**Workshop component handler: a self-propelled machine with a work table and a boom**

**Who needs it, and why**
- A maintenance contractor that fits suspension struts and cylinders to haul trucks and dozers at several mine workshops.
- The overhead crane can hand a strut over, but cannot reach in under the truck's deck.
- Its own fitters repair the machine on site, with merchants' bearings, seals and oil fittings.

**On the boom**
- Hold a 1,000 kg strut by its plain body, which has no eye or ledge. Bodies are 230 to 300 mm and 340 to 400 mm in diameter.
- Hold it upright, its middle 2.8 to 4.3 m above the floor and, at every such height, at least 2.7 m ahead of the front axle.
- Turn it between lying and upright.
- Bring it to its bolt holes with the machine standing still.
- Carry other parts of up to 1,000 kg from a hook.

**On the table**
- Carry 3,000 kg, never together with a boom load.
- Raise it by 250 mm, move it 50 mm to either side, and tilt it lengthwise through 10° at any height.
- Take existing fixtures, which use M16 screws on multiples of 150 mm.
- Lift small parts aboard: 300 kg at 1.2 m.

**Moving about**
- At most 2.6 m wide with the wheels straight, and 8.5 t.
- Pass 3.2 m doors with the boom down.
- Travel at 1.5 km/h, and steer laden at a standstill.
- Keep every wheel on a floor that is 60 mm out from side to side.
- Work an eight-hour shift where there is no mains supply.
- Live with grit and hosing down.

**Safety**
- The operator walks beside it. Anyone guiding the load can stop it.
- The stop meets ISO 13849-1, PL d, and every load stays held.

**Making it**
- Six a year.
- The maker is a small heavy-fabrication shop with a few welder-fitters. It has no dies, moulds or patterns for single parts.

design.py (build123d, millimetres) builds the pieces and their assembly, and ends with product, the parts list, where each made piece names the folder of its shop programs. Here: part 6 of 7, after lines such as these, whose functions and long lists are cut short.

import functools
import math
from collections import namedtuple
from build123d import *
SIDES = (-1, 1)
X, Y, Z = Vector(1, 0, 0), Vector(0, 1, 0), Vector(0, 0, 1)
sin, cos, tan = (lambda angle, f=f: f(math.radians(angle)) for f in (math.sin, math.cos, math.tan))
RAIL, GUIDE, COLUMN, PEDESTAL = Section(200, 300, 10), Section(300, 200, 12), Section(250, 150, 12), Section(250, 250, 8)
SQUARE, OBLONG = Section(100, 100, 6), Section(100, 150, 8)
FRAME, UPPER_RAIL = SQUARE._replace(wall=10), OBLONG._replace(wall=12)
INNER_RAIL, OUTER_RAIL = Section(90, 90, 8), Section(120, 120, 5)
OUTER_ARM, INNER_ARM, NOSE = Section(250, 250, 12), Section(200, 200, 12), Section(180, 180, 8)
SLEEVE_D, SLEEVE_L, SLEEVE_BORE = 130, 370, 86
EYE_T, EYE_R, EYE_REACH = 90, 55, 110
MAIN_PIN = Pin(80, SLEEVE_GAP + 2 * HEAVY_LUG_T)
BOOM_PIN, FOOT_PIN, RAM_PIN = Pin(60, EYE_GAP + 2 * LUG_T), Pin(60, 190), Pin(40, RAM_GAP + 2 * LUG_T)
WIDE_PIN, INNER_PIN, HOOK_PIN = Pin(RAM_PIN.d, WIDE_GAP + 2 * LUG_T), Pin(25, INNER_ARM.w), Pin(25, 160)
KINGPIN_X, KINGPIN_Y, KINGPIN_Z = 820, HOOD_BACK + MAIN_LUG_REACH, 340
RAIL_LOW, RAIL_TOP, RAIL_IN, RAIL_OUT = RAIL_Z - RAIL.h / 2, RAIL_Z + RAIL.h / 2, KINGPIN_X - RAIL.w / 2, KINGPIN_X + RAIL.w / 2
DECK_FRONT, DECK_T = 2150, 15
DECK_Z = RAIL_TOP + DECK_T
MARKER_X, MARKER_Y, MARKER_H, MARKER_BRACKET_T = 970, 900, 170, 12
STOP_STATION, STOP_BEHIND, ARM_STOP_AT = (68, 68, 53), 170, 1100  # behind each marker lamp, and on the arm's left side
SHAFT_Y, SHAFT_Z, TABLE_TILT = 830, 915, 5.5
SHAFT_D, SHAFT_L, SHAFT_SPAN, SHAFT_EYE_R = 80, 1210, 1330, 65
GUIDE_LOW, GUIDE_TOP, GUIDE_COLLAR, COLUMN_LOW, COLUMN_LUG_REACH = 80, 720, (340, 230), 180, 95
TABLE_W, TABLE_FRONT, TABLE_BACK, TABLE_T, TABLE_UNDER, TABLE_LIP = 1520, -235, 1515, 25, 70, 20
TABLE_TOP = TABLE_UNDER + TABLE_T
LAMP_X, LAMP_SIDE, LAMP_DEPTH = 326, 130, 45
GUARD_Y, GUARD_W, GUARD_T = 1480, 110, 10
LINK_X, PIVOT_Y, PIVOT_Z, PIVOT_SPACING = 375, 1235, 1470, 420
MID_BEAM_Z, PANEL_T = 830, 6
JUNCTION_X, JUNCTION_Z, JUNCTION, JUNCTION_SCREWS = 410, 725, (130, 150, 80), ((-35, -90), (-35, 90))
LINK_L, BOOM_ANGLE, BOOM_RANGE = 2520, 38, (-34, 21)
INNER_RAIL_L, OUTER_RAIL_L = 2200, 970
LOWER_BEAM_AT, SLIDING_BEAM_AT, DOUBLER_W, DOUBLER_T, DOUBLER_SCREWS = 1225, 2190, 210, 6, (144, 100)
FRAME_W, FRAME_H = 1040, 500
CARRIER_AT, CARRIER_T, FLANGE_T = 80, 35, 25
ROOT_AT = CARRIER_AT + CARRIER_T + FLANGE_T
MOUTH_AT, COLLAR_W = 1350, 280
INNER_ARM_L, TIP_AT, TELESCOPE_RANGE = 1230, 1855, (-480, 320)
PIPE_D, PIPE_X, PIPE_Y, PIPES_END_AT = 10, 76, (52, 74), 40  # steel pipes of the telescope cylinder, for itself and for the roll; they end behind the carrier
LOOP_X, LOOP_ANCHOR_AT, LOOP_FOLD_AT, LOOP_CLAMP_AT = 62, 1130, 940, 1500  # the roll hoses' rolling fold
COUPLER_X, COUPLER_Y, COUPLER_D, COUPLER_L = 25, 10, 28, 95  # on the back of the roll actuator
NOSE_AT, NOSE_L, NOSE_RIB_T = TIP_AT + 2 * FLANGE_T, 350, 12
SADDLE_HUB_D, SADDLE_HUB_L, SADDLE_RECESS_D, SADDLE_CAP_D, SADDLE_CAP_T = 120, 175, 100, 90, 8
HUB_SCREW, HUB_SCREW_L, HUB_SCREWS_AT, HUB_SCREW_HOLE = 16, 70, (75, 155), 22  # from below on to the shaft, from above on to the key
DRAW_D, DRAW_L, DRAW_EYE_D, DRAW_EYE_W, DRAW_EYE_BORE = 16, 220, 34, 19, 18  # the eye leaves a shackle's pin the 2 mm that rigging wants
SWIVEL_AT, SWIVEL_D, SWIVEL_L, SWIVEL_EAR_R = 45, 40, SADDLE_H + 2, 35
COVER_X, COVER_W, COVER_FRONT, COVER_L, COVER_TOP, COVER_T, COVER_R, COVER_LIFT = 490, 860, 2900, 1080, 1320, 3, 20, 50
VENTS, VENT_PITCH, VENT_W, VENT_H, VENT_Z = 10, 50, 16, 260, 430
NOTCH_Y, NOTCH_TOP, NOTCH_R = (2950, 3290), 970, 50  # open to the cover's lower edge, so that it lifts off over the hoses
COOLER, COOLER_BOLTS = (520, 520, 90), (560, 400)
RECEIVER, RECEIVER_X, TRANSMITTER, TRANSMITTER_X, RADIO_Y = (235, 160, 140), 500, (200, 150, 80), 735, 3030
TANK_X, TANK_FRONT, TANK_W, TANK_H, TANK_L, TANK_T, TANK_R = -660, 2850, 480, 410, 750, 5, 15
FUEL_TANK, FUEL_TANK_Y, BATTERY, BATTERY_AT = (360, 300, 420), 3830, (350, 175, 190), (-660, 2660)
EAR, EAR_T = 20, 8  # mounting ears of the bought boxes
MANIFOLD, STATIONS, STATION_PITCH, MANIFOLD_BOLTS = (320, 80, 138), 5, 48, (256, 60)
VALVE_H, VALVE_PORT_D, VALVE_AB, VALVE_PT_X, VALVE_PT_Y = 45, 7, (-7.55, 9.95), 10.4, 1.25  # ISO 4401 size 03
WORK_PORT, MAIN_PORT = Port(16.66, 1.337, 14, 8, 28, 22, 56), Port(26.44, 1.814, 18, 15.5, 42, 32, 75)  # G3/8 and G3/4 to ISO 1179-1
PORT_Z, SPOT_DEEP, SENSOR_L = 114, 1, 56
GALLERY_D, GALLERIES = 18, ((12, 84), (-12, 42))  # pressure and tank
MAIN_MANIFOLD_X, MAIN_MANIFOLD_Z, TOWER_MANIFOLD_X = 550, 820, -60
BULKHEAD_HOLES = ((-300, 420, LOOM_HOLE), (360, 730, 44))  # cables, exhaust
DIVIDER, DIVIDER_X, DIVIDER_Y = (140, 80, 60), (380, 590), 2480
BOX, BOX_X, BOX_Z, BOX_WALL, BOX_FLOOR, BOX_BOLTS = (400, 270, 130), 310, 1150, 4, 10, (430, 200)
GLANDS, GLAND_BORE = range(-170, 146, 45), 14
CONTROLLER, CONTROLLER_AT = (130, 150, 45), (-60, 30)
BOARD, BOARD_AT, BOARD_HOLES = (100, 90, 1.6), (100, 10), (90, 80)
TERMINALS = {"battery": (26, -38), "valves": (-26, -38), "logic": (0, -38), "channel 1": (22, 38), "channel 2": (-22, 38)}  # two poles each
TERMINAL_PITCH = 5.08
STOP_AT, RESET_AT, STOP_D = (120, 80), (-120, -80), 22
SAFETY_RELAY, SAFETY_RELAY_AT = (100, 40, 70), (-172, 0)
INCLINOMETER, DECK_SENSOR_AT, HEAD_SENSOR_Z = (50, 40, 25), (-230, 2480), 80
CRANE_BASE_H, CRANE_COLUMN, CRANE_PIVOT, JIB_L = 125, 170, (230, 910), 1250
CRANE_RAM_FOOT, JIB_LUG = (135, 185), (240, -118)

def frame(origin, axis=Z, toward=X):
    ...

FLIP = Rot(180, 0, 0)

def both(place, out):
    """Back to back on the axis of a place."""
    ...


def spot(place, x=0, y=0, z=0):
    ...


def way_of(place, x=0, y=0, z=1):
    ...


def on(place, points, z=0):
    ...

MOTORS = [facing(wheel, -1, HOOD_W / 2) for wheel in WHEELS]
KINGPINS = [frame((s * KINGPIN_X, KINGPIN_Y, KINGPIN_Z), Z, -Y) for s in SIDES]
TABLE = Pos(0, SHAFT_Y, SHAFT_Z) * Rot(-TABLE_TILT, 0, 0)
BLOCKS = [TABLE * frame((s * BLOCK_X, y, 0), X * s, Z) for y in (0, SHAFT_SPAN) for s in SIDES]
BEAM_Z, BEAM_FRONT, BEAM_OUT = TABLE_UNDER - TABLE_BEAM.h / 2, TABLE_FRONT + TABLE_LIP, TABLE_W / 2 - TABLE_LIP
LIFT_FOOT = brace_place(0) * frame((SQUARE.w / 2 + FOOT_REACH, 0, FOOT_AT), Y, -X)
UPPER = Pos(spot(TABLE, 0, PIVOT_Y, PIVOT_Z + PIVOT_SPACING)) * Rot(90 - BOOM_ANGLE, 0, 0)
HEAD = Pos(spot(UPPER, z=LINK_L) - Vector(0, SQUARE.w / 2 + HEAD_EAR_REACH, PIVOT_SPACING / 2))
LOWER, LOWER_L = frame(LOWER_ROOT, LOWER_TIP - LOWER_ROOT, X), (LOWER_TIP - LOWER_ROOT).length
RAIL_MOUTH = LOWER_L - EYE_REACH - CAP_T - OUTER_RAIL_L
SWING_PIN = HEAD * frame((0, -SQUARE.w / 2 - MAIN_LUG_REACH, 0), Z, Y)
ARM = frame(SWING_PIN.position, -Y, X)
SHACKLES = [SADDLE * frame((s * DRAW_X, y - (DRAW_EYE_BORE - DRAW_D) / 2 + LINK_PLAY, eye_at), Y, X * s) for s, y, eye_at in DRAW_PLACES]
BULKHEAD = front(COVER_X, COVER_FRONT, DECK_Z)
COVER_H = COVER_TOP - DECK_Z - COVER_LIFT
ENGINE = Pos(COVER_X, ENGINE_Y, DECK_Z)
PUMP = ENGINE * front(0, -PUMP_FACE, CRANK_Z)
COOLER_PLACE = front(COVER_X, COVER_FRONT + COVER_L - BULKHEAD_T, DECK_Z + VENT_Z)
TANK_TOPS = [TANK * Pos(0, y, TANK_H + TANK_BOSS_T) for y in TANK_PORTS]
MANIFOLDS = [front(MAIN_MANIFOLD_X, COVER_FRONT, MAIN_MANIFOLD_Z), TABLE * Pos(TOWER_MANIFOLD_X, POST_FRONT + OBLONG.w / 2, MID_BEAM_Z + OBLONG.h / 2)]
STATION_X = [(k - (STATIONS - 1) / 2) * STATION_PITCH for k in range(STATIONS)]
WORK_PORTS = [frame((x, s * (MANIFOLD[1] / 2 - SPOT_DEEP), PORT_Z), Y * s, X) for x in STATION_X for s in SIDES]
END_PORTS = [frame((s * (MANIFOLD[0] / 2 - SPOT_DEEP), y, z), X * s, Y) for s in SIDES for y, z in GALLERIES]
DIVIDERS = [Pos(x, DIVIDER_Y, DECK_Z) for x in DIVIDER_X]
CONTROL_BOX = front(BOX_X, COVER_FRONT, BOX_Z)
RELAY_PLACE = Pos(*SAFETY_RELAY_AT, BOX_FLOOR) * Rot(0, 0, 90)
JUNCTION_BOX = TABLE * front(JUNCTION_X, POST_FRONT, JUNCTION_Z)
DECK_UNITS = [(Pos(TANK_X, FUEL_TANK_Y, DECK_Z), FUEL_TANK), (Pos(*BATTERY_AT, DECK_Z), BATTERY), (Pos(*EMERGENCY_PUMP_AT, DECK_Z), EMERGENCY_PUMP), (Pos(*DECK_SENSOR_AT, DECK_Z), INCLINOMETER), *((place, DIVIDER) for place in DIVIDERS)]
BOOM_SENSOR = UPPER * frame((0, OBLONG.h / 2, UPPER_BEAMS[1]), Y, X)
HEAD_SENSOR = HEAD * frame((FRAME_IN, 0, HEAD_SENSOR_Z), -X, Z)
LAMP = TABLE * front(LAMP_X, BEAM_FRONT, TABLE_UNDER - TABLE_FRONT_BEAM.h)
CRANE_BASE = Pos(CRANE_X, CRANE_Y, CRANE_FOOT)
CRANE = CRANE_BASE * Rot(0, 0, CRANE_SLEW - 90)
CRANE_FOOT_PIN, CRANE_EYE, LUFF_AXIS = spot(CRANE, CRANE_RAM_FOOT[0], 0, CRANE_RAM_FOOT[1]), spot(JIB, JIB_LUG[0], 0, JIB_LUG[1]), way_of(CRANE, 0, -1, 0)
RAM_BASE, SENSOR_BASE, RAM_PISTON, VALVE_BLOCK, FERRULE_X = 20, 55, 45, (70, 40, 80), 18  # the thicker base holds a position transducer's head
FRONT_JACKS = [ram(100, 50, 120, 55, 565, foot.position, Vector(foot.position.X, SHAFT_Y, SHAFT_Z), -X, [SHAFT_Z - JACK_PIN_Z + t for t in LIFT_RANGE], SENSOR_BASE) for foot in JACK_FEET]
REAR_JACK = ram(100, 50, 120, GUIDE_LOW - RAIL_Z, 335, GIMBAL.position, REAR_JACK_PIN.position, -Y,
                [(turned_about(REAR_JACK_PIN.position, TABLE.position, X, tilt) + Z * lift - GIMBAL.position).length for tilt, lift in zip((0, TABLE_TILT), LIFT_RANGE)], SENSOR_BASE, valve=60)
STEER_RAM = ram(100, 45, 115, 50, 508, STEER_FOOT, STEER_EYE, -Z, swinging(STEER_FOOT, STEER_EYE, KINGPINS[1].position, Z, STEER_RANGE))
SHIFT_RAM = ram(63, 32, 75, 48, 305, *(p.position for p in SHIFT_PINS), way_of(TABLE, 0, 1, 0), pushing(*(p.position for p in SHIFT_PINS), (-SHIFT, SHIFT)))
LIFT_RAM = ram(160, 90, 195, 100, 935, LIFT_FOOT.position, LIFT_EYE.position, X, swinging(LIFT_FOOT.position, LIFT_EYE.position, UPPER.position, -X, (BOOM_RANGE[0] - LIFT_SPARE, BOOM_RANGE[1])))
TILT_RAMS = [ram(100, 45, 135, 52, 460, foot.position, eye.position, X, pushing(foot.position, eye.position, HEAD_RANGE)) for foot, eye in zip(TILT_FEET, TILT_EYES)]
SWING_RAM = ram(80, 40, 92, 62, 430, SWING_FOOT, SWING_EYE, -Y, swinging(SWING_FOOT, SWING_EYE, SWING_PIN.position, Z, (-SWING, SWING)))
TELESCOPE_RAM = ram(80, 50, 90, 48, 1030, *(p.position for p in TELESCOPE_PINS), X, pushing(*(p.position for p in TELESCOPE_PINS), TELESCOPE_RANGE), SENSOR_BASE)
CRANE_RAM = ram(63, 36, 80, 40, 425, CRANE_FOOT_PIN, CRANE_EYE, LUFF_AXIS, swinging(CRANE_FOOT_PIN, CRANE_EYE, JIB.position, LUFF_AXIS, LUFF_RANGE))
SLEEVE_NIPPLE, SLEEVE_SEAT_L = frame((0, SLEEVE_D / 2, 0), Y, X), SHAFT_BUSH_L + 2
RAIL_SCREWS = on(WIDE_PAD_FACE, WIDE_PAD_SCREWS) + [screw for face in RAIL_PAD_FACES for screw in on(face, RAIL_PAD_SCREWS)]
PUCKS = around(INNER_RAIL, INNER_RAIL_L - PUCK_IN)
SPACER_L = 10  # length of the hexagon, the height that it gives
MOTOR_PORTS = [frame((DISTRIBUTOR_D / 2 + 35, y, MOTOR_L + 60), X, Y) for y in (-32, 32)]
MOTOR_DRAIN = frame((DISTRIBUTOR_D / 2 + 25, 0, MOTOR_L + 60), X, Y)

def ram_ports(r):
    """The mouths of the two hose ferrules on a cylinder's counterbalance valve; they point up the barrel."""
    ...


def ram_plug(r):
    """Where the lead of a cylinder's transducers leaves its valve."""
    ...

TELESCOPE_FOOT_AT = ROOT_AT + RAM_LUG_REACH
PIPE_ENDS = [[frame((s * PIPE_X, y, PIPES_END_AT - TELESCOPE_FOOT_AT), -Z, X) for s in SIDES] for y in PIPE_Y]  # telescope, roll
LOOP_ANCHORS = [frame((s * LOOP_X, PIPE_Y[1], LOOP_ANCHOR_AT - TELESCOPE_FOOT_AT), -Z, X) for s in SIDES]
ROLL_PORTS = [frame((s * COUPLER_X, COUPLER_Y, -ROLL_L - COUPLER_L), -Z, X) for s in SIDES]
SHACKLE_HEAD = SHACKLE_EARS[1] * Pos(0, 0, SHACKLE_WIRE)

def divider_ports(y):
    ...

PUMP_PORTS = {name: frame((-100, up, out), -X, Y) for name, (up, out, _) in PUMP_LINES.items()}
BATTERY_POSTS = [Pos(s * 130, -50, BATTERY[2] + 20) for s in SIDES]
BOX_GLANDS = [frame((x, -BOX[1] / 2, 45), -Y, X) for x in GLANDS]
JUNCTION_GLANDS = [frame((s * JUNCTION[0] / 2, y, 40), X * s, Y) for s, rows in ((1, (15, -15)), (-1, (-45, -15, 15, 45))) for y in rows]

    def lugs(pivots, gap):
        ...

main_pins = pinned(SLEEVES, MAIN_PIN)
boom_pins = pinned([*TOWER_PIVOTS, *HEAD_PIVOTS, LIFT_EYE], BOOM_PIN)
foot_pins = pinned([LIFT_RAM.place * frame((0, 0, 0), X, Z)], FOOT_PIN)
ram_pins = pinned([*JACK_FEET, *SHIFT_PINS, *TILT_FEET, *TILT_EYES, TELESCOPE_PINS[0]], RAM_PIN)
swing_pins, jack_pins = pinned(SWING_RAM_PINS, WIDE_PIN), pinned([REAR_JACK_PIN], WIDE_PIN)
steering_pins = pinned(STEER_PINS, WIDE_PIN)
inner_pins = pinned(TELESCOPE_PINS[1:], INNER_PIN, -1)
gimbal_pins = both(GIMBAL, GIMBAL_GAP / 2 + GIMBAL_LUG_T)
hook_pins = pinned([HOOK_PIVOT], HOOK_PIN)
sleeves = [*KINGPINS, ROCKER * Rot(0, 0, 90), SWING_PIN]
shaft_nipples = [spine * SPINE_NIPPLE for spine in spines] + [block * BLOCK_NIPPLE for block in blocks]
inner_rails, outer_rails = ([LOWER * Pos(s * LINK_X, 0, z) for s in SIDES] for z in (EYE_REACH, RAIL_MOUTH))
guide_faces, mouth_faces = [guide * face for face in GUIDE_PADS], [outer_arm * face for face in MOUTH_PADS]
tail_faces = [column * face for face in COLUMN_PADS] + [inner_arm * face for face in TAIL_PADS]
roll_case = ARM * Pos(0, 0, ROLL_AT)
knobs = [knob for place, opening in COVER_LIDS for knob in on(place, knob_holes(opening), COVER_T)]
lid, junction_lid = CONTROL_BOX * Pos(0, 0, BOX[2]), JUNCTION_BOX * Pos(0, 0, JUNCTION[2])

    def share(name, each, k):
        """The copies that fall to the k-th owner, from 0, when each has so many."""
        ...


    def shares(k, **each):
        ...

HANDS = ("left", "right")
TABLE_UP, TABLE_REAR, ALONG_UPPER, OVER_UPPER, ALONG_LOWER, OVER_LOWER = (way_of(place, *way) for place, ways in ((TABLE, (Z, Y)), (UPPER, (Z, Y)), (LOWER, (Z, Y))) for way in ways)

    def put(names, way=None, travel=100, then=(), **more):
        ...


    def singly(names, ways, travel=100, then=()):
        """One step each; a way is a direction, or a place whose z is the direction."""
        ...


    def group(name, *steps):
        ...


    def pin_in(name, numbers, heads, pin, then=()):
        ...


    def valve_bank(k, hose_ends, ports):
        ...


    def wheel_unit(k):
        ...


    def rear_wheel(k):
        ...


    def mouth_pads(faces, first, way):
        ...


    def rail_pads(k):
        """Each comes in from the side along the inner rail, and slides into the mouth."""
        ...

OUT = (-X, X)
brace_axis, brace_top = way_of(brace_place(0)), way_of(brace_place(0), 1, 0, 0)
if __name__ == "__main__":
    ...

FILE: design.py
    order = [step for steps in (
        put("Side rail 1"), put("Cross member 1-2", X), put("Side rail 2", X), put("Rail cap 1-2", -Y), put("Nose plate 1-4", -Y), put("Pivot sleeve 1-2", Z, SLEEVE_L), put("Tail plate", Y),
        put("Axle bulkhead 1-2", Z, 400), put("Deck", Z), put("Axle lug 1-2", -Z, 300), put("Rock stop 1-2", -Z, 400), put("Jack lug 1-4", -Z), put("Gimbal lug 1-2", -Y, 120), put("Guide sleeve", -Y), put("Guide collar", Z, 40),
        singly("Steering shelf 1-2", [X - Y]),
        put("Marker bracket 1-2, Crane pedestal, Front bulkhead, Rear bulkhead", Z), put("Crane plate", Z),
        singly("Sleeve bush 1-4", lugs(KINGPINS, SLEEVE_L), 70), singly("Sleeve nipple 1-2", [sleeve * SLEEVE_NIPPLE for sleeve in KINGPINS], 20),

        group("rear axle", put("Pivot sleeve 3"), singly("Axle plate 1-2", (-Y, Y), 130), singly("Axle end 1-2", OUT), singly("Rear stub 1-2", OUT), singly("Sleeve bush 5-6", (-Y, Y), 70),
              singly("Sleeve nipple 3", [sleeves[2] * SLEEVE_NIPPLE], 20), rear_wheel(0), rear_wheel(1)),
        put("@rear axle", -Z, 350), pin_in("Main pin", 3, main_pins, MAIN_PIN),
        put("Steering barrel, Steering rod, Steering ball 1-2", way_of(STEER_RAM.place), 150), pin_in("Steering pin", 1, steering_pins, WIDE_PIN),
        wheel_unit(0), wheel_unit(1), pin_in("Steering pin", 2, steering_pins, WIDE_PIN),
        group("track rod", put("Track rod"), singly("Track rod end 1-2", OUT), singly("Track eye 1-2", OUT), put("Track bush 1-2", Z, 60)), put("@track rod", Z),

        group("column", put("Guide column"), put("Column cap", Z), put("Column lug 1-2", Z), singly("Tail pad 1-8", tail_faces[:8], 30), singly("Tail pad screw 1-16", tail_faces[:8], 40)),
        put("@column", Z, GUIDE_TOP - COLUMN_LOW + 20), mouth_pads(guide_faces, 1, Z), singly("Mouth pad screw 1-16", guide_faces, 30),
        put("Rear jack barrel, Rear jack rod, Jack gimbal, Jack top ball", Z, 450), pin_in("Gimbal pin", "1-2", gimbal_pins, RAM_PIN),
        group("cradle", put("Cradle spine 1"), put("Cradle tie 1-2, Cradle web 1-2", X), put("Cradle spine 2", X), put("Cradle front eye 1-2", -TABLE_REAR), put("Cradle rear eye 1-2", TABLE_REAR),
              put("Shift arm", X), put("Cradle lug 1-2", -X, 60), singly("Shaft bush 1-2", OUT, 70), singly("Shaft nipple 1-2", shaft_nipples[:2], 20)),
        put("@cradle", TABLE_UP, 100, [Z * 350]), pin_in("Jack pin", 1, jack_pins, WIDE_PIN), put("Front shaft, Rear shaft", X, SHAFT_L / 2 + 200), put("Shaft set screw 1-2", Z, 40), put("Shaft set screw 5-6", TABLE_UP, 40),
        *(group(f"block {k}", put(f"Table block {k}"), put(f"Shaft bush {k + 2}", way_of(block), 70), singly(share("Shaft wiper", 2, k - 1), both(block, 0), 20),
                singly(f"Shaft nipple {k + 2}", [shaft_nipples[k + 1]], 20)) + put(f"@block {k}", way_of(block), 250) for k, block in enumerate(BLOCKS, 1)),
        *(put(shares(k, Front_jack_barrel=1, Front_jack_rod=1), X * s, 70, [Y * -120, Z * 900], turn={"at": tuple(TABLE.position), "axis": tuple(X), "angle": -9}) for k, s in enumerate(SIDES)),
        pin_in("Ram pin", "1-2", ram_pins, RAM_PIN), put("Shaft set screw 3-4", Z, 40),
        put("Stud cap 1-2", Z, 30), put("Stud bolt 1-2", Z, 40),
        put("Shift barrel, Shift rod", -X, 150), pin_in("Ram pin", 3, ram_pins, RAM_PIN),
        group("table", put("Table top"), put("Table side beam 1-2, Table rib 1-2", -TABLE_UP), put("Table front beam, Table rear beam", -TABLE_UP, 150), singly("Table beam cap 1-4", (-TABLE_REAR, TABLE_REAR), 40),
              put("Shift lug 1-2", -TABLE_UP), put("Cable guard", X), put("Work lamp, Work lamp lens", -TABLE_REAR, 70), put("Work lamp screw", -TABLE_UP, 30)),
        put("Block shim 1-4", TABLE_UP, 20), put("@table", TABLE_UP, 450), pin_in("Ram pin", 4, ram_pins, RAM_PIN),
        *(put(share(name, 2, k), -TABLE_UP, 190, [TABLE_REAR * 350] * (k < 2) + [way_of(block) * 900]) for name in ("Table washer", "Table screw") for k, block in enumerate(BLOCKS)),

        put("Bulkhead grommet", -Y, 30), put("Engine mount 1-4", Z, 40), group("engine", put("Engine"), put("Pump", -Y, 40), put("Pump screw 1-2", -Y, 45)), put("Cooler", Z, 750), put("Cooler bolt 1-4", -Y, 30),
        put("@engine", Z, 850), singly("Engine bolt 1-4", [Z], 35),
        valve_bank(0, "Hose end 1-10, Main hose end 1-4", WORK_PORTS + END_PORTS), put("Silencer", -Y), put("Silencer bolt 1-2", -Y, 30),
        put("Control box", -Y), put("Control box screw 1-4", -Y, 150), put("Controller, Safety relay, Board spacer 1-4", -Y, 150), put("Controller screw 1-4", -Y, 150), put("Stop board", -Y, 150), put("Board screw 1-4", -Y, 150),
        group("control lid", put("Control lid"), put("Stop button, Reset button", -Y, 60), put("Stop button nut 1-2", Y, 60)), put("@control lid", -Y), put("Lid screw 1-4", -Y, 30),
        group("engine cover", put("Engine cover"), singly("Knob nut 1-8", (-X, -Z), 20), put("Cover grommet", -Z, NOTCH_TOP - DECK_Z), put("Eye bolt 1-2", Z, 30), put("Eye nut 1-2", -Z, 30),
              put("Radio receiver, Radio transmitter", Z), put("Radio bolt 1-4", Z, 30), put("Radio nut 1-4", -Z, 30)),
        put("@engine cover", Z, COVER_H + 20), singly("Cover screw 1-8", OUT * 2, 30), singly("Cover door, Cover hatch", (X, Z), 30), singly("Cover knob 1-8", knobs, 30),
        group("oil tank", put("Tank floor"), put("Tank end 1-2", Z), put("Tank shell", Z, TANK_H + 20), put("Tank boss 1-4", Z, 30), put("Drain boss", -X, 30), put("Drain plug", -X, 30),
              put("Suction strainer, Return filter, Filler breather, Drain header", Z, TANK_H), put("Tank top screw 1-8", Z, 30)),
        put("@oil tank", Z), put("Tank bolt 1-4", Z, 30),
        put("Fuel tank, Battery, Emergency pump, Inclinometer 1, Flow divider, Jack tee block, Marker lamp 1-2", Z), *(put(f"Stop station {k}, Station button {k}", Z) for k in (1, 2)), put("Ear screw 1-12, Ear screw 17-20", Z, 30),
        put("Crane base, Crane column, Crane jib, Crane barrel, Crane rod", Z), singly("Crane bolt 1-4", [Z], 50),

        group("tower", put("Base rear"), put("Base rail 1-3", -TABLE_REAR), put("Base front", -TABLE_REAR), singly("Square cap 1-2", OUT, 40), singly("Oblong cap 1-2", OUT, 40), singly("Tower tab 1-6", OUT),
              put("Tab gusset 1-12", TABLE_UP),
              put("Tower panel", TABLE_UP), put("Mid beam", TABLE_UP), singly("Tower post 1-2", OUT), put("Top beam", TABLE_UP, 150), put("Oblong cap 3-4", TABLE_UP, 40),
              put("Strut prop", TABLE_UP), put("Centre strut", TABLE_UP), put("Square cap 3", brace_axis, 40), put("Brace 1-2", TABLE_UP - TABLE_REAR, 200), put("Brace cap 1-2", TABLE_REAR, 40),
              put("Brace tie 1-2", brace_top, 130), put("Lift foot", brace_top), put("Foot boss", X, 120), put("Tower cheek 1-8", -TABLE_REAR), singly("Link bush 17-18", lugs([LIFT_FOOT], EYE_T), 60)),
        put("@tower", TABLE_UP), put("Tower bolt 1-12", TABLE_UP, 50),
        valve_bank(1, "Hose end 11-20, Main hose end 5-6, Pressure sensor, Temperature sensor", WORK_PORTS + END_PORTS[2:] + END_PORTS[:2]),
        put("Junction box", -TABLE_REAR), put("Junction box screw 1-2", -TABLE_REAR), put("Junction lid", -TABLE_REAR), put("Lid screw 5-8", -TABLE_REAR, 30),

        group("upper link", put("Upper rail 1"), put("Upper beam 1-2, Sensor beam", X), put("Upper rail 2", X), singly("Upper rail cap 1-4", (-ALONG_UPPER, ALONG_UPPER), 40), singly("Link eye 1-4", (-ALONG_UPPER, ALONG_UPPER)),
              put("Lift lug 1-2", -OVER_UPPER), singly("Link bush 1-8", OUT * 4, 60), put("Inclinometer 2", OVER_UPPER), put("Ear screw 13-14", OVER_UPPER, 30)),
        put("@upper link", ALONG_UPPER, 200), put("Pivot shim 1-4", TABLE_UP, 150), pin_in("Boom pin", "1-2", boom_pins, BOOM_PIN),
        put("Lift barrel, Lift rod", -Y, 250), pin_in("Foot pin", 1, foot_pins, FOOT_PIN), pin_in("Boom pin", 9, boom_pins, BOOM_PIN),
        group("sliding link", put("Outer rail 1"), put("Sliding beam", X), put("Outer rail 2", X), put("Outer rail cap 1-2", ALONG_LOWER, 40), put("Link eye 7-8", ALONG_LOWER), put("Ram lug 5-8", -ALONG_LOWER),
              singly("Link bush 13-16", OUT * 2, 60), put("Eye bolt 3", -OVER_LOWER, 30)),
        group("lower link", put("Inner rail 1"), put("Lower beam", X), put("Inner rail 2", X), put("Doubler 1-2", -OVER_LOWER, 40), put("Doubler screw 1-8", -OVER_LOWER, 30),
              put("Link eye 5-6", -ALONG_LOWER), put("Ram lug 1-4", ALONG_LOWER),
              singly("Link bush 9-12", OUT * 2, 60), singly("Rail puck 1-8", [rail * face for rail in inner_rails for face in PUCKS], 30),
              put("@sliding link", ALONG_LOWER, EYE_REACH + INNER_RAIL_L - RAIL_MOUTH + 20),
              rail_pads(0), rail_pads(1),
              singly("Rail pad screw 1-20", [rail * screw for rail in outer_rails for screw in RAIL_SCREWS], 25),
              *(put(shares(k, Tilt_barrel=1, Tilt_rod=1, Tilt_eye=1), -OVER_LOWER, 200) for k in (0, 1)), pin_in("Ram pin", "5-8", ram_pins, RAM_PIN, [OVER_LOWER * -250])),
        put("@lower link", -Y, 200), put("Pivot shim 5-8", TABLE_UP, 150), pin_in("Boom pin", "3-4", boom_pins, BOOM_PIN),

        group("yoke", put("Swing sleeve"), put("Tiller 2", -Z, 200), put("Tiller rib", -Z), put("Tiller 1", -Z, 120), put("Yoke web", Z), put("Carrier plate", -Y), put("Tiller end", Y), put("Swing fork 3-4", Y),
              singly("Sleeve bush 7-8", (-Z, Z), 70), singly("Sleeve nipple 4", [SWING_PIN * SLEEVE_NIPPLE], 20)),
        group("head", put("Outrigger post"), put("Frame bar 1-2", X), put("Frame post", X), singly("Frame cap 1-3", (Z, Z, -Z), 40), put("Frame diagonal", -Y, 130), put("Diagonal wedge", -Y, 130),
              put("Outrigger front", -Y, 40), put("Outrigger back", Y, 40), put("Outrigger sole", -Z, 40), put("Head lug 1-4, Head ear 1-2, Head bracket 1-2, Swing fork 1-2", Y), put("Swing lug 1-2", -Y),
              put("@yoke", -Y, 600), pin_in("Main pin", 4, main_pins, MAIN_PIN), put("Swing barrel, Swing rod, Swing ball 1-2", Y, 150), pin_in("Swing pin", "1-2", swing_pins, WIDE_PIN),
              put("Inclinometer 3", Y), put("Ear screw 15-16", -X, 30)),
        put("@head", -Y, 450), put("Pivot shim 9-12", Z, 150), put("Pivot shim 13-16", -Z, 150), pin_in("Boom pin", "5-8", boom_pins, BOOM_PIN), singly("Pin nipple 1-10", boom_pins + foot_pins, 20),

        group("inner arm", put("Inner arm"), put("Tip flange", -Y), put("Telescope barrel, Telescope rod", Y, INNER_ARM_L), pin_in("Inner arm pin", 1, inner_pins, INNER_PIN),
              singly("Tail pad 9-16", tail_faces[8:], 30), singly("Tail pad screw 17-32", tail_faces[8:], 40)),
        group("arm", put("Root flange"), put("Ram lug 9-10", -Y), put("Outer arm", -Y, 150), put("Mouth collar", -Y), singly("Root gusset 1-6", (-Z, Z), 120), put("Lifting lug 1-4", Z),
              put("@inner arm", -Y, MOUTH_AT), pin_in("Ram pin", 9, ram_pins, RAM_PIN, [X * -OUTER_ARM.w / 2]), mouth_pads(mouth_faces, 9, -Y), singly("Mouth pad screw 17-32", mouth_faces, 30),
              put("Hand cover", -X, 30), put("Hand cover screw 1-2", -X, 30), put("Stop station 3, Station button 3", -X), put("Ear screw 21-22", -X, 30)),
        put("@arm", -Y, 120), put("Root washer 1-4", -Y, 30), put("Root screw 1-4", -Y, 70),
        group("nose", put("Nose box"), put("Nose flange", Y), put("Nose end", -Y), singly("Nose rib 1-2", OUT, 120), put("Nose keel", -Z),
              put("Roll actuator case, Roll actuator shaft", -Y, NOSE_L + 80), put("Roll actuator bolt 1-4", -Y, 50)),
        put("@nose", -Y), put("Nose screw 1-4", -Y, 55), put("Nose cover", Z, 70), put("Nose cover screw 1-2", Z, 30), put("Saddle key", Z, 30),
        group("saddle", put("Saddle back"), put("Saddle hub", -Y), put("Saddle seat", -Y), singly("Saddle cheek 1-2", OUT), singly("Saddle plate, Saddle top plate", (-Z, Z), 40), put("Saddle horn 1-2", -Y, 60),
              put("Saddle lining", -Y), put("Swivel bar 1-2", Z, SWIVEL_L + 10), singly("Swivel cap 1-4", (-Z, Z) * 2, 20), singly("Swivel bolt 1-4", (-Z, Z) * 2, 30),
              *(group(f"draw bolt {k}", put(f"Draw bolt {k}"), put(f"Draw lock nut {k}", Y, DRAW_L)) + put(f"@draw bolt {k}", -Y, DRAW_L) for k in range(1, len(SHACKLES) + 1)),
              put("Draw washer 1-4", Y, DRAW_L), put("Draw nut 1-4", Y, DRAW_L)),
        put("@saddle", -Y, SADDLE_HUB_L + 20), put("Saddle cap", -Y, 120), put("Saddle bolt", -Y, 150), singly("Hub screw 1-2", (-Z, Z), HUB_SCREW_L),
        *(group(f"shackle {k}", put(f"Shackle {k}"), put(share("Sling eye", 2, k - 1), along=f"Shackle-{k}")) + put(f"@shackle {k}", -Y, 60) + singly(f"Shackle pin {k}", [shackle * SHACKLE_HEAD], 60)
          for k, shackle in enumerate(SHACKLES, 1)),

        group("hook attachment", put("Hook base"), put("Hook cheek 1-2", Z), singly("Hook rib 1-2", OUT), put("Hook", -Y, 200), pin_in("Hook pin", 1, hook_pins, HOOK_PIN), put("Hook screw 1-4", Z, 60), put("Hook nut 1-4", -Z, 30)),
        put("@hook attachment", -Y, 300),
    ) for step in steps]

    # ------------------------------------------------------------ hoses, cables and slings

    # Every line that crosses a joint hangs in a service loop, which is longer than the joint's whole travel asks
    MAIN_HOSE, MOTOR_HOSE, HOSE, THIN_HOSE, WIRE = 28, 20, 16, 12, 6  # DN19, DN12, DN10 and DN6
    WRAP = 8  # what a spiral wrap adds to its hoses' width

    def cable(d, *legs, finish="black rubber", bend=5):
        """Each leg is a body and the corners of the run that is clamped to it, rounded to bend diameters where there is room; between two legs the cable hangs free."""
        through = []
        for body, *points in legs:
            points = [Vector(p) for p in points]
            runs = [b - a for a, b in zip(points, points[1:])]
            ways = [run.normalized() for run in runs]
            needs = [0, *(bend * d * tan(a.get_angle(b) / 2) for a, b in zip(ways, ways[1:])), 0]
            room = [min(1, 0.96 * run.length / max(a + b, 1)) for run, a, b in zip(runs, needs, needs[1:])]
            stations = [(points[0], ways[0])]
            for k in range(1, len(runs)):
                back = needs[k] * min(room[k - 1], room[k])
                stations += [(points[k] - ways[k - 1] * back, ways[k - 1]), (points[k] + ways[k] * back, ways[k])] if back > 1 else []
            through += [[body, [round(c, 2) for c in point], [round(c, 4) for c in way]] for point, way in stations + [(points[-1], ways[-1])]]
        return {"d": d, "finish": finish, "through": through}

    def leaving(port, length=70):
        return [port.position, spot(port, z=length)]

    def entering(port, length=70):
        return leaving(port, length)[::-1]

    def within(place, *points):
        return [spot(place, *point) for point in points]

    def hose_tip(manifold, port, length=WORK_PORT.hose_end):
        return MANIFOLDS[manifold] * port * Pos(0, 0, length)

    def ram_port(r, line):
        return r.place * ram_ports(r)[line]

    def solenoid_plug(manifold, station, row, end):
        return MANIFOLDS[manifold] * frame((STATION_X[station] + 14 * end, 62 * row, MANIFOLD[2] + VALVE_H + 14), X * end, Y)

    LINES = (0, 1)  # A and B
    LOW_RUN, MID_RUN, HIGH_RUN, DROP_Y = DECK_Z + 9, DECK_Z + DIVIDER[2] / 2 + 5, DECK_Z + 61, 2640

    def from_carrier_valve(station, line, x, z):
        port = hose_tip(0, WORK_PORTS[2 * station + line])
        out = leaving(port, 90 if line else 120)
        return [*out, *([out[1] - Y * 135] if line else []), (x, DROP_Y, z)]

    def lane(s, k):
        return s * (RAIL_IN + 20 * (k + 1))

    def from_divider(divider, k, line, first_lane):
        """Along the rear cross member to a lane on the side rail."""
        port = DIVIDERS[divider] * divider_ports(-1)[2 * k + line]
        x, y, z = lane(SIDES[k], first_lane + line), port.position.Y - 60 - 20 * (line + 2 * (1 - divider)), MID_RUN
        return [port.position, (port.position.X, y, z), (x, y, z), (x, y - 250, LOW_RUN)]

    def motor_loop(k, aside=0, up=0):
        """From a clamp behind the kingpin, in a level bow round the hood's corner to the motor; aside and up: a hose's place in the bundle."""
        s, drain = SIDES[k], (MOTORS[k] * MOTOR_DRAIN).position
        clamp, neck = Vector(s * (KINGPIN_X - 10), 650 + aside, LOW_RUN + 1 + up), drain + Vector(-s * 90, 50 - 1.4 * aside, 105 + up)
        return [clamp + X * s * 5, clamp], [neck, neck + Vector(s * 10, -5, 0)]

    def to_wheel_motor(k, x, port, aside, up=0):
        (_, clamp), (neck, _) = motor_loop(k, aside, up)
        out = SIDES[k] * (RAIL_OUT - 15 - aside)
        return [(x, 990, LOW_RUN), (out, 810, clamp.Z), (out, clamp.Y, clamp.Z), clamp], (f"{HANDS[k]} hood", neck, *entering(port, neck.Z - port.position.Z))

    carrier_hoses = []
    for line in LINES:
        for station, divider in enumerate(DIVIDERS):
            inlet = (divider * divider_ports(1)[line]).position
            carrier_hoses.append(cable(HOSE, ("chassis", *from_carrier_valve(station, line, inlet.X, inlet.Z), inlet)))
        for k, (s, hand) in enumerate(zip(SIDES, HANDS)):
            port, x = ram_port(FRONT_JACKS[k], line).position, lane(s, line)
            carrier_hoses.append(cable(HOSE, ("chassis", *from_divider(1, k, line, 0), (x, port.Y, LOW_RUN + 20 * line), (port.X, port.Y, LOW_RUN + 20 * line), port + Z * 60), (f"{hand} jack barrel", port + Z * 30, port)))
            run, hood = to_wheel_motor(k, lane(s, 2 + line), MOTORS[k] * MOTOR_PORTS[line == k], -SIDES[line] * MOTOR_HOSE / 2)  # the motors face each other, so the right one has its lines crossed
            carrier_hoses.append(cable(MOTOR_HOSE, ("chassis", *from_divider(0, k, line, 2), *run), hood))
        x, y, port = 700 + 20 * line, DECK_FRONT - 50 - 20 * line, ram_port(REAR_JACK, line)
        carrier_hoses.append(cable(HOSE, ("chassis", *from_carrier_valve(2, line, x, LOW_RUN), (x, y, LOW_RUN), (540, y, LOW_RUN)), ("rear jack barrel", *entering(port, 15))))
        x, y, left, port = 745 + 20 * line, 2270 - 20 * line, -215 + 15 * line, ram_port(SHIFT_RAM, line)
        carrier_hoses.append(cable(THIN_HOSE, ("chassis", *from_carrier_valve(3, line, x, HIGH_RUN), (x, y, HIGH_RUN), (left - 60, y, HIGH_RUN), (left - 60, 2020, LOW_RUN + 15), (left - 60, 2020, RAIL_TOP - 40)),
                                   ("cradle", *within(TABLE, (left, 420, -150), (left, 420, -80), (left, 280, -80), (left, 100, -265), (left, -40, -274))),
                                   ("shift barrel", spot(port, z=135 - 15 * line) + TABLE_REAR * 65, *entering(port, 135 - 15 * line))))
        x, y, z, across, port = lane(1, 4 + line), 1100 - 20 * line, HIGH_RUN - 20 * line, 345 + 75 * line, ram_port(STEER_RAM, line)
        bow = spot(port, z=70 + 36 * line)
        carrier_hoses.append(cable(HOSE, ("chassis", *from_carrier_valve(4, line, x, LOW_RUN), (x, 1400, LOW_RUN), (x, y, z), (across, y, z), (across, 960, z)), ("steering barrel", bow + Z * 75, bow, port.position)))
    for k, hand in enumerate(HANDS):  # spiral wrap round each motor's hoses
        clamp, neck = motor_loop(k)
        carrier_hoses.append(cable(2 * MOTOR_HOSE + WRAP, ("chassis", *clamp), (f"{hand} hood", *neck)))
    sides = [spot(r.place, s * VALVE_BLOCK[0] / 2, r.tube / 2 + VALVE_BLOCK[1] / 2, r.valve + 15) for s, r in zip(SIDES, FRONT_JACKS)]
    carrier_hoses.append(cable(THIN_HOSE, ("left jack barrel", sides[0], sides[0] + X * 60), ("chassis", *((s * GUIDE.w / 2, SHAFT_Y - GUIDE.h / 2 - 8, sides[0].Z) for s in SIDES)),
                               ("right jack barrel", sides[1] - X * 60, sides[1])))  # the front jacks' balance line

    def from_tower_valve(station, line, x, layer):
        """Up beside the right post."""
        out = leaving(hose_tip(1, WORK_PORTS[2 * station + line]), 70)
        return [*out, out[1] + TABLE_UP * 160, spot(TABLE, x, 1335 + 14 * layer, 1330)]

    OVER_RAIL, OVER_INNER_RAIL = UPPER_RAIL.h / 2 + 8, INNER_RAIL.h / 2 + 8

    def on_to_the_rail(link, x, y):
        """Over a tower pivot, and outward to a lane on top of the right rail."""
        return within(link, (x + 60, y, 210), (x + 110, y, 260))

    def up_the_boom(station, line, track, layer):
        """The tower's leg of a hose, and its way on to the upper link."""
        x = 238 + 14 * track
        return ("table", *from_tower_valve(station, line, x, layer), spot(TABLE, x, 1335 + 14 * layer, 1750)), on_to_the_rail(UPPER, x, OVER_RAIL + 14 * layer)

    def along_the_rail(run, short):
        """To a place short of the head's pivot."""
        return run[-1] + ALONG_UPPER * (LINK_L - short - (run[-1] - UPPER.position).dot(ALONG_UPPER))

    def over_the_pivot(run, short):
        """It rises from the rail and arches over to the head."""
        return ("upper link", *run, along_the_rail(run, short + 40), along_the_rail(run, short) + OVER_UPPER * 32)

    def off_the_rail(run):
        """Clamped beside the head's pivot and turned inward: from there a level loop goes through the head frame to the arm."""
        corner = along_the_rail(run, 170 + LINK_X - run[-1].X)
        return ("upper link", *run, corner, Vector(LINK_X - 90, corner.Y + (corner.X - LINK_X + 90) / 4, corner.Z))

    def past_the_sleeve(x, y):
        """The arm's end of that loop."""
        corner = -45 if x > 0 else 0
        return within(ARM, (x - 24, y, corner - 24), (x, y, corner))

    def swing_loop(aside=0):
        """It hangs under the head frame."""
        clamp, port = spot(HEAD, 270, 110 + aside, -260), ram_port(SWING_RAM, 0) * Pos(FERRULE_X - aside, 0, 0)
        return [spot(HEAD, 235, 64 + aside, -135), clamp], within(port, (0, 95, 55), (0, 0, 65))

    boom_hoses = []

    for line, s in enumerate(SIDES):
        port = ram_port(LIFT_RAM, line)
        post, top = within(TABLE, (200, 1230, 1240 + 25 * line), (185, 1090, 1240 + 30 * line)), spot(port, z=330 + 70 * line)
        boom_hoses.append(cable(HOSE, ("table", *from_tower_valve(4, line, 190, line)[:3], *post), ("lift barrel", top, port.position)))
        boom_hoses.append(cable(HOSE + WRAP, ("table", (post[0] + post[1] * 9) / 10, post[1]), ("lift barrel", top, top - way_of(port) * 10)))
        x, port = 280 - 14 * line, ram_port(TILT_RAMS[1], line)
        run = on_to_the_rail(LOWER, x, OVER_INNER_RAIL)
        boom_hoses.append(cable(THIN_HOSE, ("table", *from_tower_valve(3, line, x, -2), spot(TABLE, x, 1307, 1400)),
                                ("lower link", *run, *within(LOWER, (run[-1].X, OVER_INNER_RAIL, LOWER_BEAM_AT - 100), (x, OVER_INNER_RAIL, LOWER_BEAM_AT + 80), (x, OVER_INNER_RAIL, LOWER_BEAM_AT + 150))),
                                ("right tilt barrel", port.position + X * (125 - 24 * s), spot(port, z=90 - 25 * line) + X * (125 - 24 * s), *entering(port, 90 - 25 * line))))
        sides = [spot(r.place, -way * VALVE_BLOCK[0] / 2, r.tube / 2 + VALVE_BLOCK[1] / 2, r.neck + 45 + 40 * line) for way, r in zip(SIDES, TILT_RAMS)]
        boom_hoses.append(cable(THIN_HOSE, ("left tilt barrel", sides[0], sides[0] + X * 40), ("right tilt barrel", sides[1] - X * 40, sides[1])))  # the pair works in parallel
        # The swing hoses arch over the pivot and run down behind the head's right upright
        (tower, run), (clamp, elbow), x, y = up_the_boom(2, line, 3.5, line), swing_loop(-s * THIN_HOSE / 2), FRAME_W / 2 - 30, 64 - s * THIN_HOSE / 2
        boom_hoses.append(cable(THIN_HOSE, tower, over_the_pivot(run, 180),
                                ("head", *within(HEAD, (x, y, 240), (x, y, -135)), *clamp), ("swing barrel", elbow[0], *entering(ram_port(SWING_RAM, line), 65))))
        for row, station in enumerate((1, 0)):  # telescope and roll, to the unions behind the carrier
            tower, run = up_the_boom(station, line, line, row)
            boom_hoses.append(cable(THIN_HOSE, tower, off_the_rail(run), ("arm", *past_the_sleeve(s * PIPE_X, PIPE_Y[row]), (TELESCOPE_RAM.place * PIPE_ENDS[row][line]).position)))
        # One fold beside the telescope cylinder, rolling on the inner arm's floor; it moves at half the arm's speed and is drawn with the arm
        x, top, floor = s * LOOP_X, PIPE_Y[1], INNER_ARM.wall + THIN_HOSE / 2 + 0.5 - INNER_ARM.h / 2
        apex = LOOP_FOLD_AT - (top - floor) / 2
        boom_hoses.append(cable(THIN_HOSE, ("arm", *leaving(TELESCOPE_RAM.place * LOOP_ANCHORS[line], 20)),
                                ("inner arm", *within(ARM, (x, top, LOOP_FOLD_AT + 20), (x, top, apex), (x, floor, apex), (x, floor, LOOP_CLAMP_AT), (x, floor, TIP_AT - 120), (s * COUPLER_X, floor / 2, TIP_AT - 20)),
                                 *entering(roll_case * ROLL_PORTS[line], 45)), bend=6.5))
        port = ram_port(CRANE_RAM, line)
        boom_hoses.append(cable(THIN_HOSE - 2, ("crane column", *within(CRANE, (60, -s * CRANE_COLUMN / 2, CRANE_RAM_FOOT[1]), (60, -s * 140, CRANE_RAM_FOOT[1]), (CRANE_RAM_FOOT[0], -s * 140, CRANE_RAM_FOOT[1]))),
                                ("crane barrel", spot(port, z=50) + LUFF_AXIS * s * 50, *entering(port, 50))))

    clamp, elbow = swing_loop()
    boom_hoses.append(cable(2 * THIN_HOSE + WRAP, ("head", (clamp[0] + clamp[1]) / 2, clamp[1]), ("swing barrel", elbow[0], (elbow[0] * 3 + elbow[1]) / 4)))  # spiral wrap round the swing hoses

    cable_hole, exhaust_hole = (spot(BULKHEAD, x, y) for x, y, _ in BULKHEAD_HOLES)
    cooler_in, cooler_out = (spot(COOLER_PLACE, -238, y, COOLER[2]) for y in (0, -135))
    strainer, oil_filter, breather, header = (top.position for top in TANK_TOPS)
    emergency_pump, fuel_tank = DECK_UNITS[2][0].position, DECK_UNITS[0][0].position
    pressure, tank_line = (hose_tip(0, port, MAIN_PORT.hose_end) for port in END_PORTS[:2])

    def from_pump(name, x):
        """Straight out through the cover's notch."""
        port = (PUMP * PUMP_PORTS[name]).position
        return [port, Vector(x, port.Y, port.Z)]

    supply_hoses = [
        cable(44, ("chassis", *from_pump("suction", -140), strainer + Vector(290, 0, 40), strainer + Vector(34, 0, 40))),
        cable(MAIN_HOSE, ("chassis", *from_pump("pressure", -150), (-150, pressure.position.Y, 870), *entering(pressure, 115))),
        cable(MAIN_HOSE, ("chassis", *leaving(tank_line, 115), (-90, tank_line.position.Y, cooler_in.Z), (-90, 3240, cooler_in.Z), (cooler_in.X, 3240, cooler_in.Z), cooler_in)),
        cable(MAIN_HOSE, ("chassis", cooler_out, (cooler_out.X, 3190, cooler_out.Z), (-170, 3190, cooler_out.Z), oil_filter + Vector(330, 0, 40), oil_filter + Vector(44, 0, 40))),
        cable(MAIN_HOSE, ("chassis", *from_pump("dump", -40), oil_filter + Vector(330, -110, 130), oil_filter + Vector(130, -110, 40), oil_filter + Vector(33.5, -28.5, 40))),
        cable(HOSE, ("chassis", *from_pump("case drain", -200), header + Vector(330, 0, 35), header + Vector(34, 0, 35))),
        cable(HOSE, ("chassis", *from_pump("crane", -100), *within(CRANE_BASE, (20, -200, -720), (20, -230, -500), (20, -230, 70), (20, -133.5, 70)))),
        cable(HOSE, ("chassis", *within(CRANE_BASE, (-20, -133.5, 70), (-20, -230, 70), (-20, -230, -715)), oil_filter + Vector(200, 20, 58), oil_filter + Vector(39, 20, 58))),
        cable(THIN_HOSE, ("chassis", strainer + Vector(-34, 0, 34), strainer + Vector(-140, 0, 34), strainer + Vector(-140, -260, 34), emergency_pump + Vector(-150, 75, 90), emergency_pump + Vector(-45, 75, 90))),
        cable(THIN_HOSE, ("chassis", emergency_pump + Vector(45, 90, 90), emergency_pump + Vector(200, 90, 90), *from_pump("emergency", -50)[::-1])),
        cable(8, ("chassis", fuel_tank + Vector(100, 0, FUEL_TANK[2]), fuel_tank + Vector(100, 0, 480), fuel_tank + Vector(300, 0, 480), fuel_tank + Vector(690, -100, 30), (10, 3150, 620),
                  *within(ENGINE, (-280, -390, 125), (-280, -150, 200), (-140, -150, 200)))),
        cable(28, ("chassis", *within(ENGINE, (90, 190, 570), (90, 190, 668)), spot(COOLER_PLACE, 90, 668 - VENT_Z, COOLER[2]))),  # coolant
        cable(28, ("chassis", *within(ENGINE, (-140, 150, 195), (-238, 150, 195)), spot(COOLER_PLACE, -238, 195 - VENT_Z, COOLER[2]))),
        cable(36, ("chassis", *within(ENGINE, (140, -200, 520), (140, -310, 520)), exhaust_hole + Y * 150, exhaust_hole), finish="stainless steel"),
    ]

    def table_loop(outward):
        """The wide loop behind the table, which gives for its lift, tilt and shift: from beside the carrier's manifold to the table's rear edge. outward: a line's place in it."""
        return Vector(900 + outward, 2700, MAIN_MANIFOLD_Z + 12), within(TABLE, *((-260 - outward, TABLE_BACK + 20, TABLE_TOP + up) for up in (-45, 110)))

    for line in LINES:  # pressure and tank, on to the tower
        start, port = (hose_tip(manifold, END_PORTS[2 + line], MAIN_PORT.hose_end) for manifold in (0, 1))
        (clamp, edge), turn, behind = table_loop(35 * line), spot(port, z=115), TABLE_REAR * (280 - 10 * line)
        supply_hoses.append(cable(MAIN_HOSE, ("chassis", start.position, (clamp.X, start.position.Y, start.position.Z), (clamp.X, clamp.Y, start.position.Z)), ("table", *edge, turn + behind, turn, port.position)))
    for k, s in enumerate(SIDES):  # the wheel motors' case drains
        x, start = lane(s, 6), header + Vector(s * 16, -30, 35)
        over_the_deck = [(-400, 2780, 720), (-390, 2370, HIGH_RUN + 16), (x, 2370, HIGH_RUN + 16)] if k else [(-885, 2780, MID_RUN), (-885, 2480, MID_RUN), (x, 2350, MID_RUN)]
        run, hood = to_wheel_motor(k, x, MOTORS[k] * MOTOR_DRAIN, 0, 13)
        supply_hoses.append(cable(THIN_HOSE, ("chassis", start, start - Y * 115, *over_the_deck, (x, 2100, LOW_RUN), *run), hood))

    def terminal(name, pole=0):
        x, y = TERMINALS[name]
        return CONTROL_BOX * frame((BOARD_AT[0] + x + pole * TERMINAL_PITCH / 2, BOARD_AT[1] + y, BOX_FLOOR + SPACER_L + BOARD[2] + 4), Y * (y / abs(y)), X)

    def controller_pin(k):
        return CONTROL_BOX * frame((CONTROLLER_AT[0] + 9 * (k - 5), CONTROLLER_AT[1] - CONTROLLER[1] / 2 - 18, BOX_FLOOR + 25), -Y, X)

    def through_gland(gland, off=0, out=50):
        return within(CONTROL_BOX * BOX_GLANDS[gland], (0, off, -22), (0, off, out))

    def from_controller(pin, gland, off=0, out=50):
        return [*leaving(controller_pin(pin), 14), *through_gland(gland, off, out)]

    def from_relay(pin, height=105):
        return leaving(CONTROL_BOX * RELAY_PLACE * Pos(7 * (pin - 5), 0, SAFETY_RELAY[2]), height - BOX_FLOOR - SAFETY_RELAY[2])

    def relay_to_gland(pin, gland, off, out=50):
        return [*from_relay(pin), *within(CONTROL_BOX, (-150, -102, 105), (GLANDS[gland], -102, 105), (GLANDS[gland], -102, 45 + off)), *through_gland(gland, off, out)[1:]]

    def down_to_the_deck(x):
        """From under a gland, in front of the main hoses."""
        return [(x, 2745, 955), (x, 2745, 640)]

    def up_to_the_radio(off):
        """Outside the cover, so that the plugs can be pulled before it is lifted."""
        return [(92, 2850 + off, 965), (92, 2850 + off, COVER_TOP + 50), (250, RADIO_Y + off, COVER_TOP + 50), (RECEIVER_X - RECEIVER[0] / 2, RADIO_Y + off, COVER_TOP + 50)]

    def along_a_rail(s, x, off):
        return [(x, 2620, LOW_RUN + 60), (x, 2390 + off, HIGH_RUN + 16), (s * (880 + off), 2390 + off, HIGH_RUN + 16), (s * (880 + off), 2100, LOW_RUN)]

    def from_junction(gland, off=0, out=50, forward=0):
        place = Pos(-TABLE_REAR * forward) * JUNCTION_BOX * JUNCTION_GLANDS[gland]
        inside_end = spot(place, off, 0, -60)
        return [inside_end + TABLE_REAR * (40 - EAR_T + forward), inside_end, spot(place, off, 0, out)]

    def to_junction(run, drop, gland):
        """From under the control box, beside the main hoses through their loop, then through the guard and up in an arc."""
        (clamp, edge), off, under = table_loop(-25 - 10 * gland), 5 - 10 * gland, run[-1] - Z * drop
        hole = guard_hole + X * off
        return (("chassis", *run[:-1], under, (clamp.X, under.Y, under.Z), clamp + Y * 50, clamp),
                ("table", edge[0], *(spot(TABLE, x, TABLE_BACK + 20, TABLE_TOP + 35 + off) for x in (edge[0].X, hole.X)), hole + TABLE_REAR * 60, hole - TABLE_REAR * 60,
                 *within(TABLE, (770 + off, 1350, 330), (720 + off, 1310, 560), (620 + off, 1280, JUNCTION_Z - 30 + off)), from_junction(gland, 0, 60)[2]))

    def up_the_post(x, y=1335, top=1750):
        return within(TABLE, (x - 25, 1290, 1300), (x, y, 1400), (x, y, top))

    posts = [(DECK_UNITS[1][0] * post).position for post in BATTERY_POSTS]
    deck_sensor, guard_hole = DECK_UNITS[3][0].position, spot(TABLE, BEAM_OUT + GUARD_W - 40, GUARD_Y, BEAM_Z)
    stop_button, reset_button = (place * FLIP for place in on(lid, (STOP_AT, RESET_AT), BOX_WALL - 47))
    pump_block = PUMP * Pos(-38, 145, 188)
    wires = []
    for line, (s, post, colour) in enumerate(zip(SIDES, posts, ("black rubber", "red rubber"))):
        in_hole = cable_hole + Vector(s * 14, 0, -10)
        engine_end = within(ENGINE, (260, -430, 480), (220, -420, 220), (220, -240, 220)) if line else within(ENGINE, (-250, -190, 400), (-140, -190, 400))
        wires += [
            cable(12, ("chassis", post, post + Z * (90 + 20 * line), in_hole - Y * (230 + 30 * line), in_hole + Y * 130, *engine_end), finish=colour),
            cable(10, ("chassis", post + Vector(0, -9, -8), post + Vector(0, -80 - 15 * line, -8), emergency_pump + Vector(s * 20, -230, 75), emergency_pump + Vector(s * 20, -150, 75)), finish=colour),
            cable(5, ("chassis", *leaving(terminal("battery", s), 30), *through_gland(7, s * 3, 60), (380, 2770, 955 + 6 * s), (100, 2770, 955 + 6 * s), post + Vector(0, 80, 40), post + Vector(0, 80, -8), post + Vector(0, 9, -8)), finish=colour),
            cable(3.5, ("chassis", *leaving(terminal("valves", s), 45 + 4 * s), *entering(controller_pin(9.5 - s / 2), 22 + 4 * s)), finish=colour),
            cable(2, ("chassis", *leaving(terminal("logic", s), 62 + 3 * s), *entering(controller_pin(7.5 - s / 2), 39 + 3 * s)), finish=colour),
            cable(3.5, ("chassis", spot(stop_button, s * 5, 0, 0), spot(stop_button, s * 5, 0, 18), *within(CONTROL_BOX, (-120, 80 + 3 * s, 70), (-140, 70 + 3 * s, 112)), *from_relay(10 + line, 112)[::-1]), finish="yellow rubber"),
            *(cable(2, ("chassis", *leaving(terminal(f"channel {k}", s), 22 - 8 * k), *within(CONTROL_BOX, (BOARD_AT[0] + TERMINALS[f"channel {k}"][0] + 2.5 * s, 70 - 8 * k, 62 + 2 * s), (-110, 70 - 8 * k, 62 + 2 * s),
                                                                                             (-135, 40 - 8 * k, 100 + 2 * s)), *from_relay(10 - 2 * k + line, 100 + 2 * s)[::-1]), finish="yellow rubber") for k in (1, 2)),
            cable(5, ("chassis", *from_controller(5.5 + s / 2, 3, s * 3), *down_to_the_deck(BOX_X + GLANDS[3] + 6 * s)[:1], *entering(solenoid_plug(0, 0, -s, -1), 70))),
            cable(WIRE, ("chassis", *relay_to_gland(line, 5, s * 3.5), *down_to_the_deck(340 + 8 * s), *along_a_rail(s, 300 + 8 * s, 15), (s * 895, MARKER_Y + STOP_BEHIND, LOW_RUN + 10),
                         (s * (MARKER_X - STOP_STATION[0] / 2), MARKER_Y + STOP_BEHIND, LOW_RUN + 10)), finish="yellow rubber"),
            cable(5, ("table", *from_junction(4, s * 3, 130, -3), spot(TABLE, 215, 1230, 1080), *entering(solenoid_plug(1, STATIONS - 1, s, 1), 40))),
            cable(5, ("table", *from_junction(5, s * 3, 650 + 5 * s), spot(TABLE, -305 - 5 * s, 1280, MID_BEAM_Z + OBLONG.h / 2 + GALLERIES[line][1]), *entering(hose_tip(1, END_PORTS[line], SENSOR_L), 30 + 5 * s))),
            cable(WIRE, ("chassis", *from_controller(line, 0, s * 3.5), *down_to_the_deck(150 + 8 * s), *along_a_rail(s, 185 + 8 * s, 0),
                         (s * 880, MARKER_Y + 90, LOW_RUN - 4), (s * MARKER_X, MARKER_Y + 75, LOW_RUN - 4), (s * MARKER_X, MARKER_Y + 32, LOW_RUN - 4))),
        ]
        plug, x = FRONT_JACKS[line].place * ram_plug(FRONT_JACKS[line]), s * (RAIL_IN + 8)
        down = spot(plug, z=70)
        wires.append(cable(5, ("chassis", deck_sensor + Vector(s * 12, -INCLINOMETER[1] / 2, 14), (deck_sensor.X + s * 12, 2230, DECK_Z + 4), (x, 2230, DECK_Z + 4), (x, DECK_FRONT - 30, DECK_Z + 4), (x, 2050, RAIL_TOP + 5),
                               (x, 1100, RAIL_TOP + 5), (down.X, 1100, RAIL_TOP + 5), (down.X, 850, RAIL_TOP + 5), down + Z * 150), (f"{HANDS[line]} jack barrel", down + Z * 90, down, plug.position)))
        wires += [cable(5, (body, solenoid_plug(manifold, k, s, 1).position, solenoid_plug(manifold, k + 1, s, -1).position)) for manifold, body in enumerate(("chassis", "table")) for k in range(STATIONS - 1)]
        x, plug = 232 + 10 * line, TILT_RAMS[line].place * ram_plug(TILT_RAMS[line])  # each tilt cylinder's transducers have their own lead
        run, beside, across = on_to_the_rail(LOWER, x, OVER_INNER_RAIL), spot(plug, z=35), LOWER_BEAM_AT - 50 + 40 * line
        wires.append(cable(5, ("table", *from_junction(4, s * 3, 175 - 10 * line, 3), *within(TABLE, (x - 60, 1275, 1250), (x, 1307, 1340), (x, 1307, 1400))),
                           ("lower link", *run, *within(LOWER, (run[-1].X, OVER_INNER_RAIL, across - 90), (run[-1].X - 60, OVER_INNER_RAIL, across), (beside.X, OVER_INNER_RAIL, across), (beside.X, OVER_INNER_RAIL, LOWER_BEAM_AT + 70))),
                           (f"{HANDS[line]} tilt barrel", *entering(plug, 15))))
    rear_plug = REAR_JACK.place * ram_plug(REAR_JACK)
    tower_cable, stop_lead = to_junction(from_controller(4.3, 2, 2.8), 55, 0), to_junction(relay_to_gland(-1, 6, 0), 42, 1)
    to_arm, to_head = (within(BOOM_SENSOR, (s * 12, -INCLINOMETER[1] / 2, 14), (s * 12, 5 * s - 70, 14), (LINK_X + 4 + 4 * s, 5 * s - 70, 38), (LINK_X + 4 + 4 * s, -250, 8)) for s in SIDES)
    wires += [
        cable(5, ("chassis", *from_controller(2, 1, -3.5), *up_to_the_radio(-6))),
        cable(5, ("chassis", *relay_to_gland(2, 4, -3.5), *up_to_the_radio(6)), finish="yellow rubber"),
        cable(5, ("chassis", *from_controller(3, 1, 3.5, 110), cable_hole + Vector(0, -45, -20), cable_hole + Vector(0, 200, -20), *within(ENGINE, (-250, -200, 480), (-110, -200, 480)))),
        cable(WIRE, ("chassis", *relay_to_gland(3, 4, 3.5, 75), cable_hole + Vector(0, -45, 16), cable_hole + Vector(0, 45, 16), *entering(pump_block, 35)), finish="yellow rubber"),
        cable(5, ("chassis", *within(PUMP, (-38, 170, 110), (-38, 260, 110)), *within(ENGINE, (-160, -330, 520), (-160, -215, 520), (-160, -170, 520), (-110, -170, 520))), finish="yellow rubber"),
        cable(5, ("chassis", *within(PUMP, (-15.5, 120, 125), (85, 120, 125), (85, 35, 125)))),
        cable(3.5, ("chassis", *leaving(reset_button, 18), *within(CONTROL_BOX, (-140, -40, 70), (-140, -30, 98)), *from_relay(4, 98)[::-1])),
        cable(3.5, ("chassis", *leaving(controller_pin(0.5), 24), *within(CONTROL_BOX, (-100, -87, 62), (-135, -20, 62), (-140, -10, 112)), *from_relay(5, 112)[::-1])),
        cable(5, ("chassis", *from_controller(3.5, 2, -4), *down_to_the_deck(230), deck_sensor + Vector(200, 60, 14), deck_sensor + Vector(0, 60, 14), deck_sensor + Vector(0, INCLINOMETER[1] / 2, 14))),
        cable(5, ("chassis", deck_sensor + Vector(-12, INCLINOMETER[1] / 2, 14), deck_sensor + Vector(-12, 50, 14), deck_sensor + Vector(-190, 50, 14), breather + Vector(285, -700, -380), breather + Vector(285, 0, 40),
                  breather + Vector(42, 0, 40))),
        cable(5, ("chassis", deck_sensor + Vector(0, -INCLINOMETER[1] / 2, 14), (deck_sensor.X, 2200, DECK_Z + 4), (230, 2200, DECK_Z + 4), (230, 2060, DECK_Z + 4)),
              ("rear jack barrel", spot(rear_plug, z=50) + X * 40, *entering(rear_plug, 50))),
        cable(8, tower_cable[0], (*tower_cable[1], *from_junction(0)[1::-1])),
        cable(WIRE, ("table", *from_junction(2, -3.5, 50, -2), *within(TABLE, (295, 1280, 330), (520, 1290, 230), (680, 1290, TABLE_TOP + 5), (790, 1290, TABLE_TOP + 12), (790, 1290, -70), (700, 1200, -70), (700, -110, -70), (LAMP_X, -110, -85)),
                     spot(LAMP, 0, -35, -60), spot(LAMP, 0, -35, 0))),
        cable(5, ("table", *from_junction(3, 3.5, 155), *up_the_post(218)),
              ("upper link", *on_to_the_rail(UPPER, 218, OVER_RAIL), *within(BOOM_SENSOR, (328, 80, 8), (0, 80, 14), (0, INCLINOMETER[1] / 2, 14)))),
        cable(5, over_the_pivot(to_head, 110), ("head", *within(HEAD_SENSOR, (130, 60, 14), (0, 60, 14), (0, INCLINOMETER[1] / 2, 14)))),
        cable(5, off_the_rail(to_arm), ("arm", *past_the_sleeve(92, 63), *within(ARM, (92, 63, CARRIER_AT + 20), (60, 63, ROOT_AT + 30), (60, 63, TELESCOPE_FOOT_AT + TELESCOPE_RAM.valve)))),
        # The arm's stop station has a four-core lead of its own, which only passes through the junction box. Under the control box it shares a 10-pole plug with the tower cable;
        # with the boom off, a bridging plug there closes both stop channels and leaves the tower's valves dead
        cable(WIRE, stop_lead[0], (*stop_lead[1], from_junction(3, -3, 140)[2], *up_the_post(227)), off_the_rail(on_to_the_rail(UPPER, 227, OVER_RAIL)),
              ("arm", *past_the_sleeve(-92, 60), *within(ARM, (-92, 60, 40), (-285, 60, 40), (-285, 60, ROOT_AT + 40), (-132, 60, 420), (-132, 60, ARM_STOP_AT - 90), (-150, 75, ARM_STOP_AT), (-150, STOP_STATION[1] / 2, ARM_STOP_AT)))),
        cable(5, ("table", *from_junction(2, 3.5, 170), *within(TABLE, (160, 900, 720), (160, 620, 720))), ("lift barrel", *entering(LIFT_RAM.place * ram_plug(LIFT_RAM), 90))),
        cable(5, ("chassis", *leaving(solenoid_plug(0, STATIONS - 1, 1, 1), 45), (720, 2670, 990), *within(CRANE_BASE, (60, -830, -790), (60, -230, -790), (60, -230, 70), (60, -121, 70)))),
    ]

    slings = []  # a short and a long one at each height; each hangs free between its two eyes, and the point on the saddle only gives it its sag
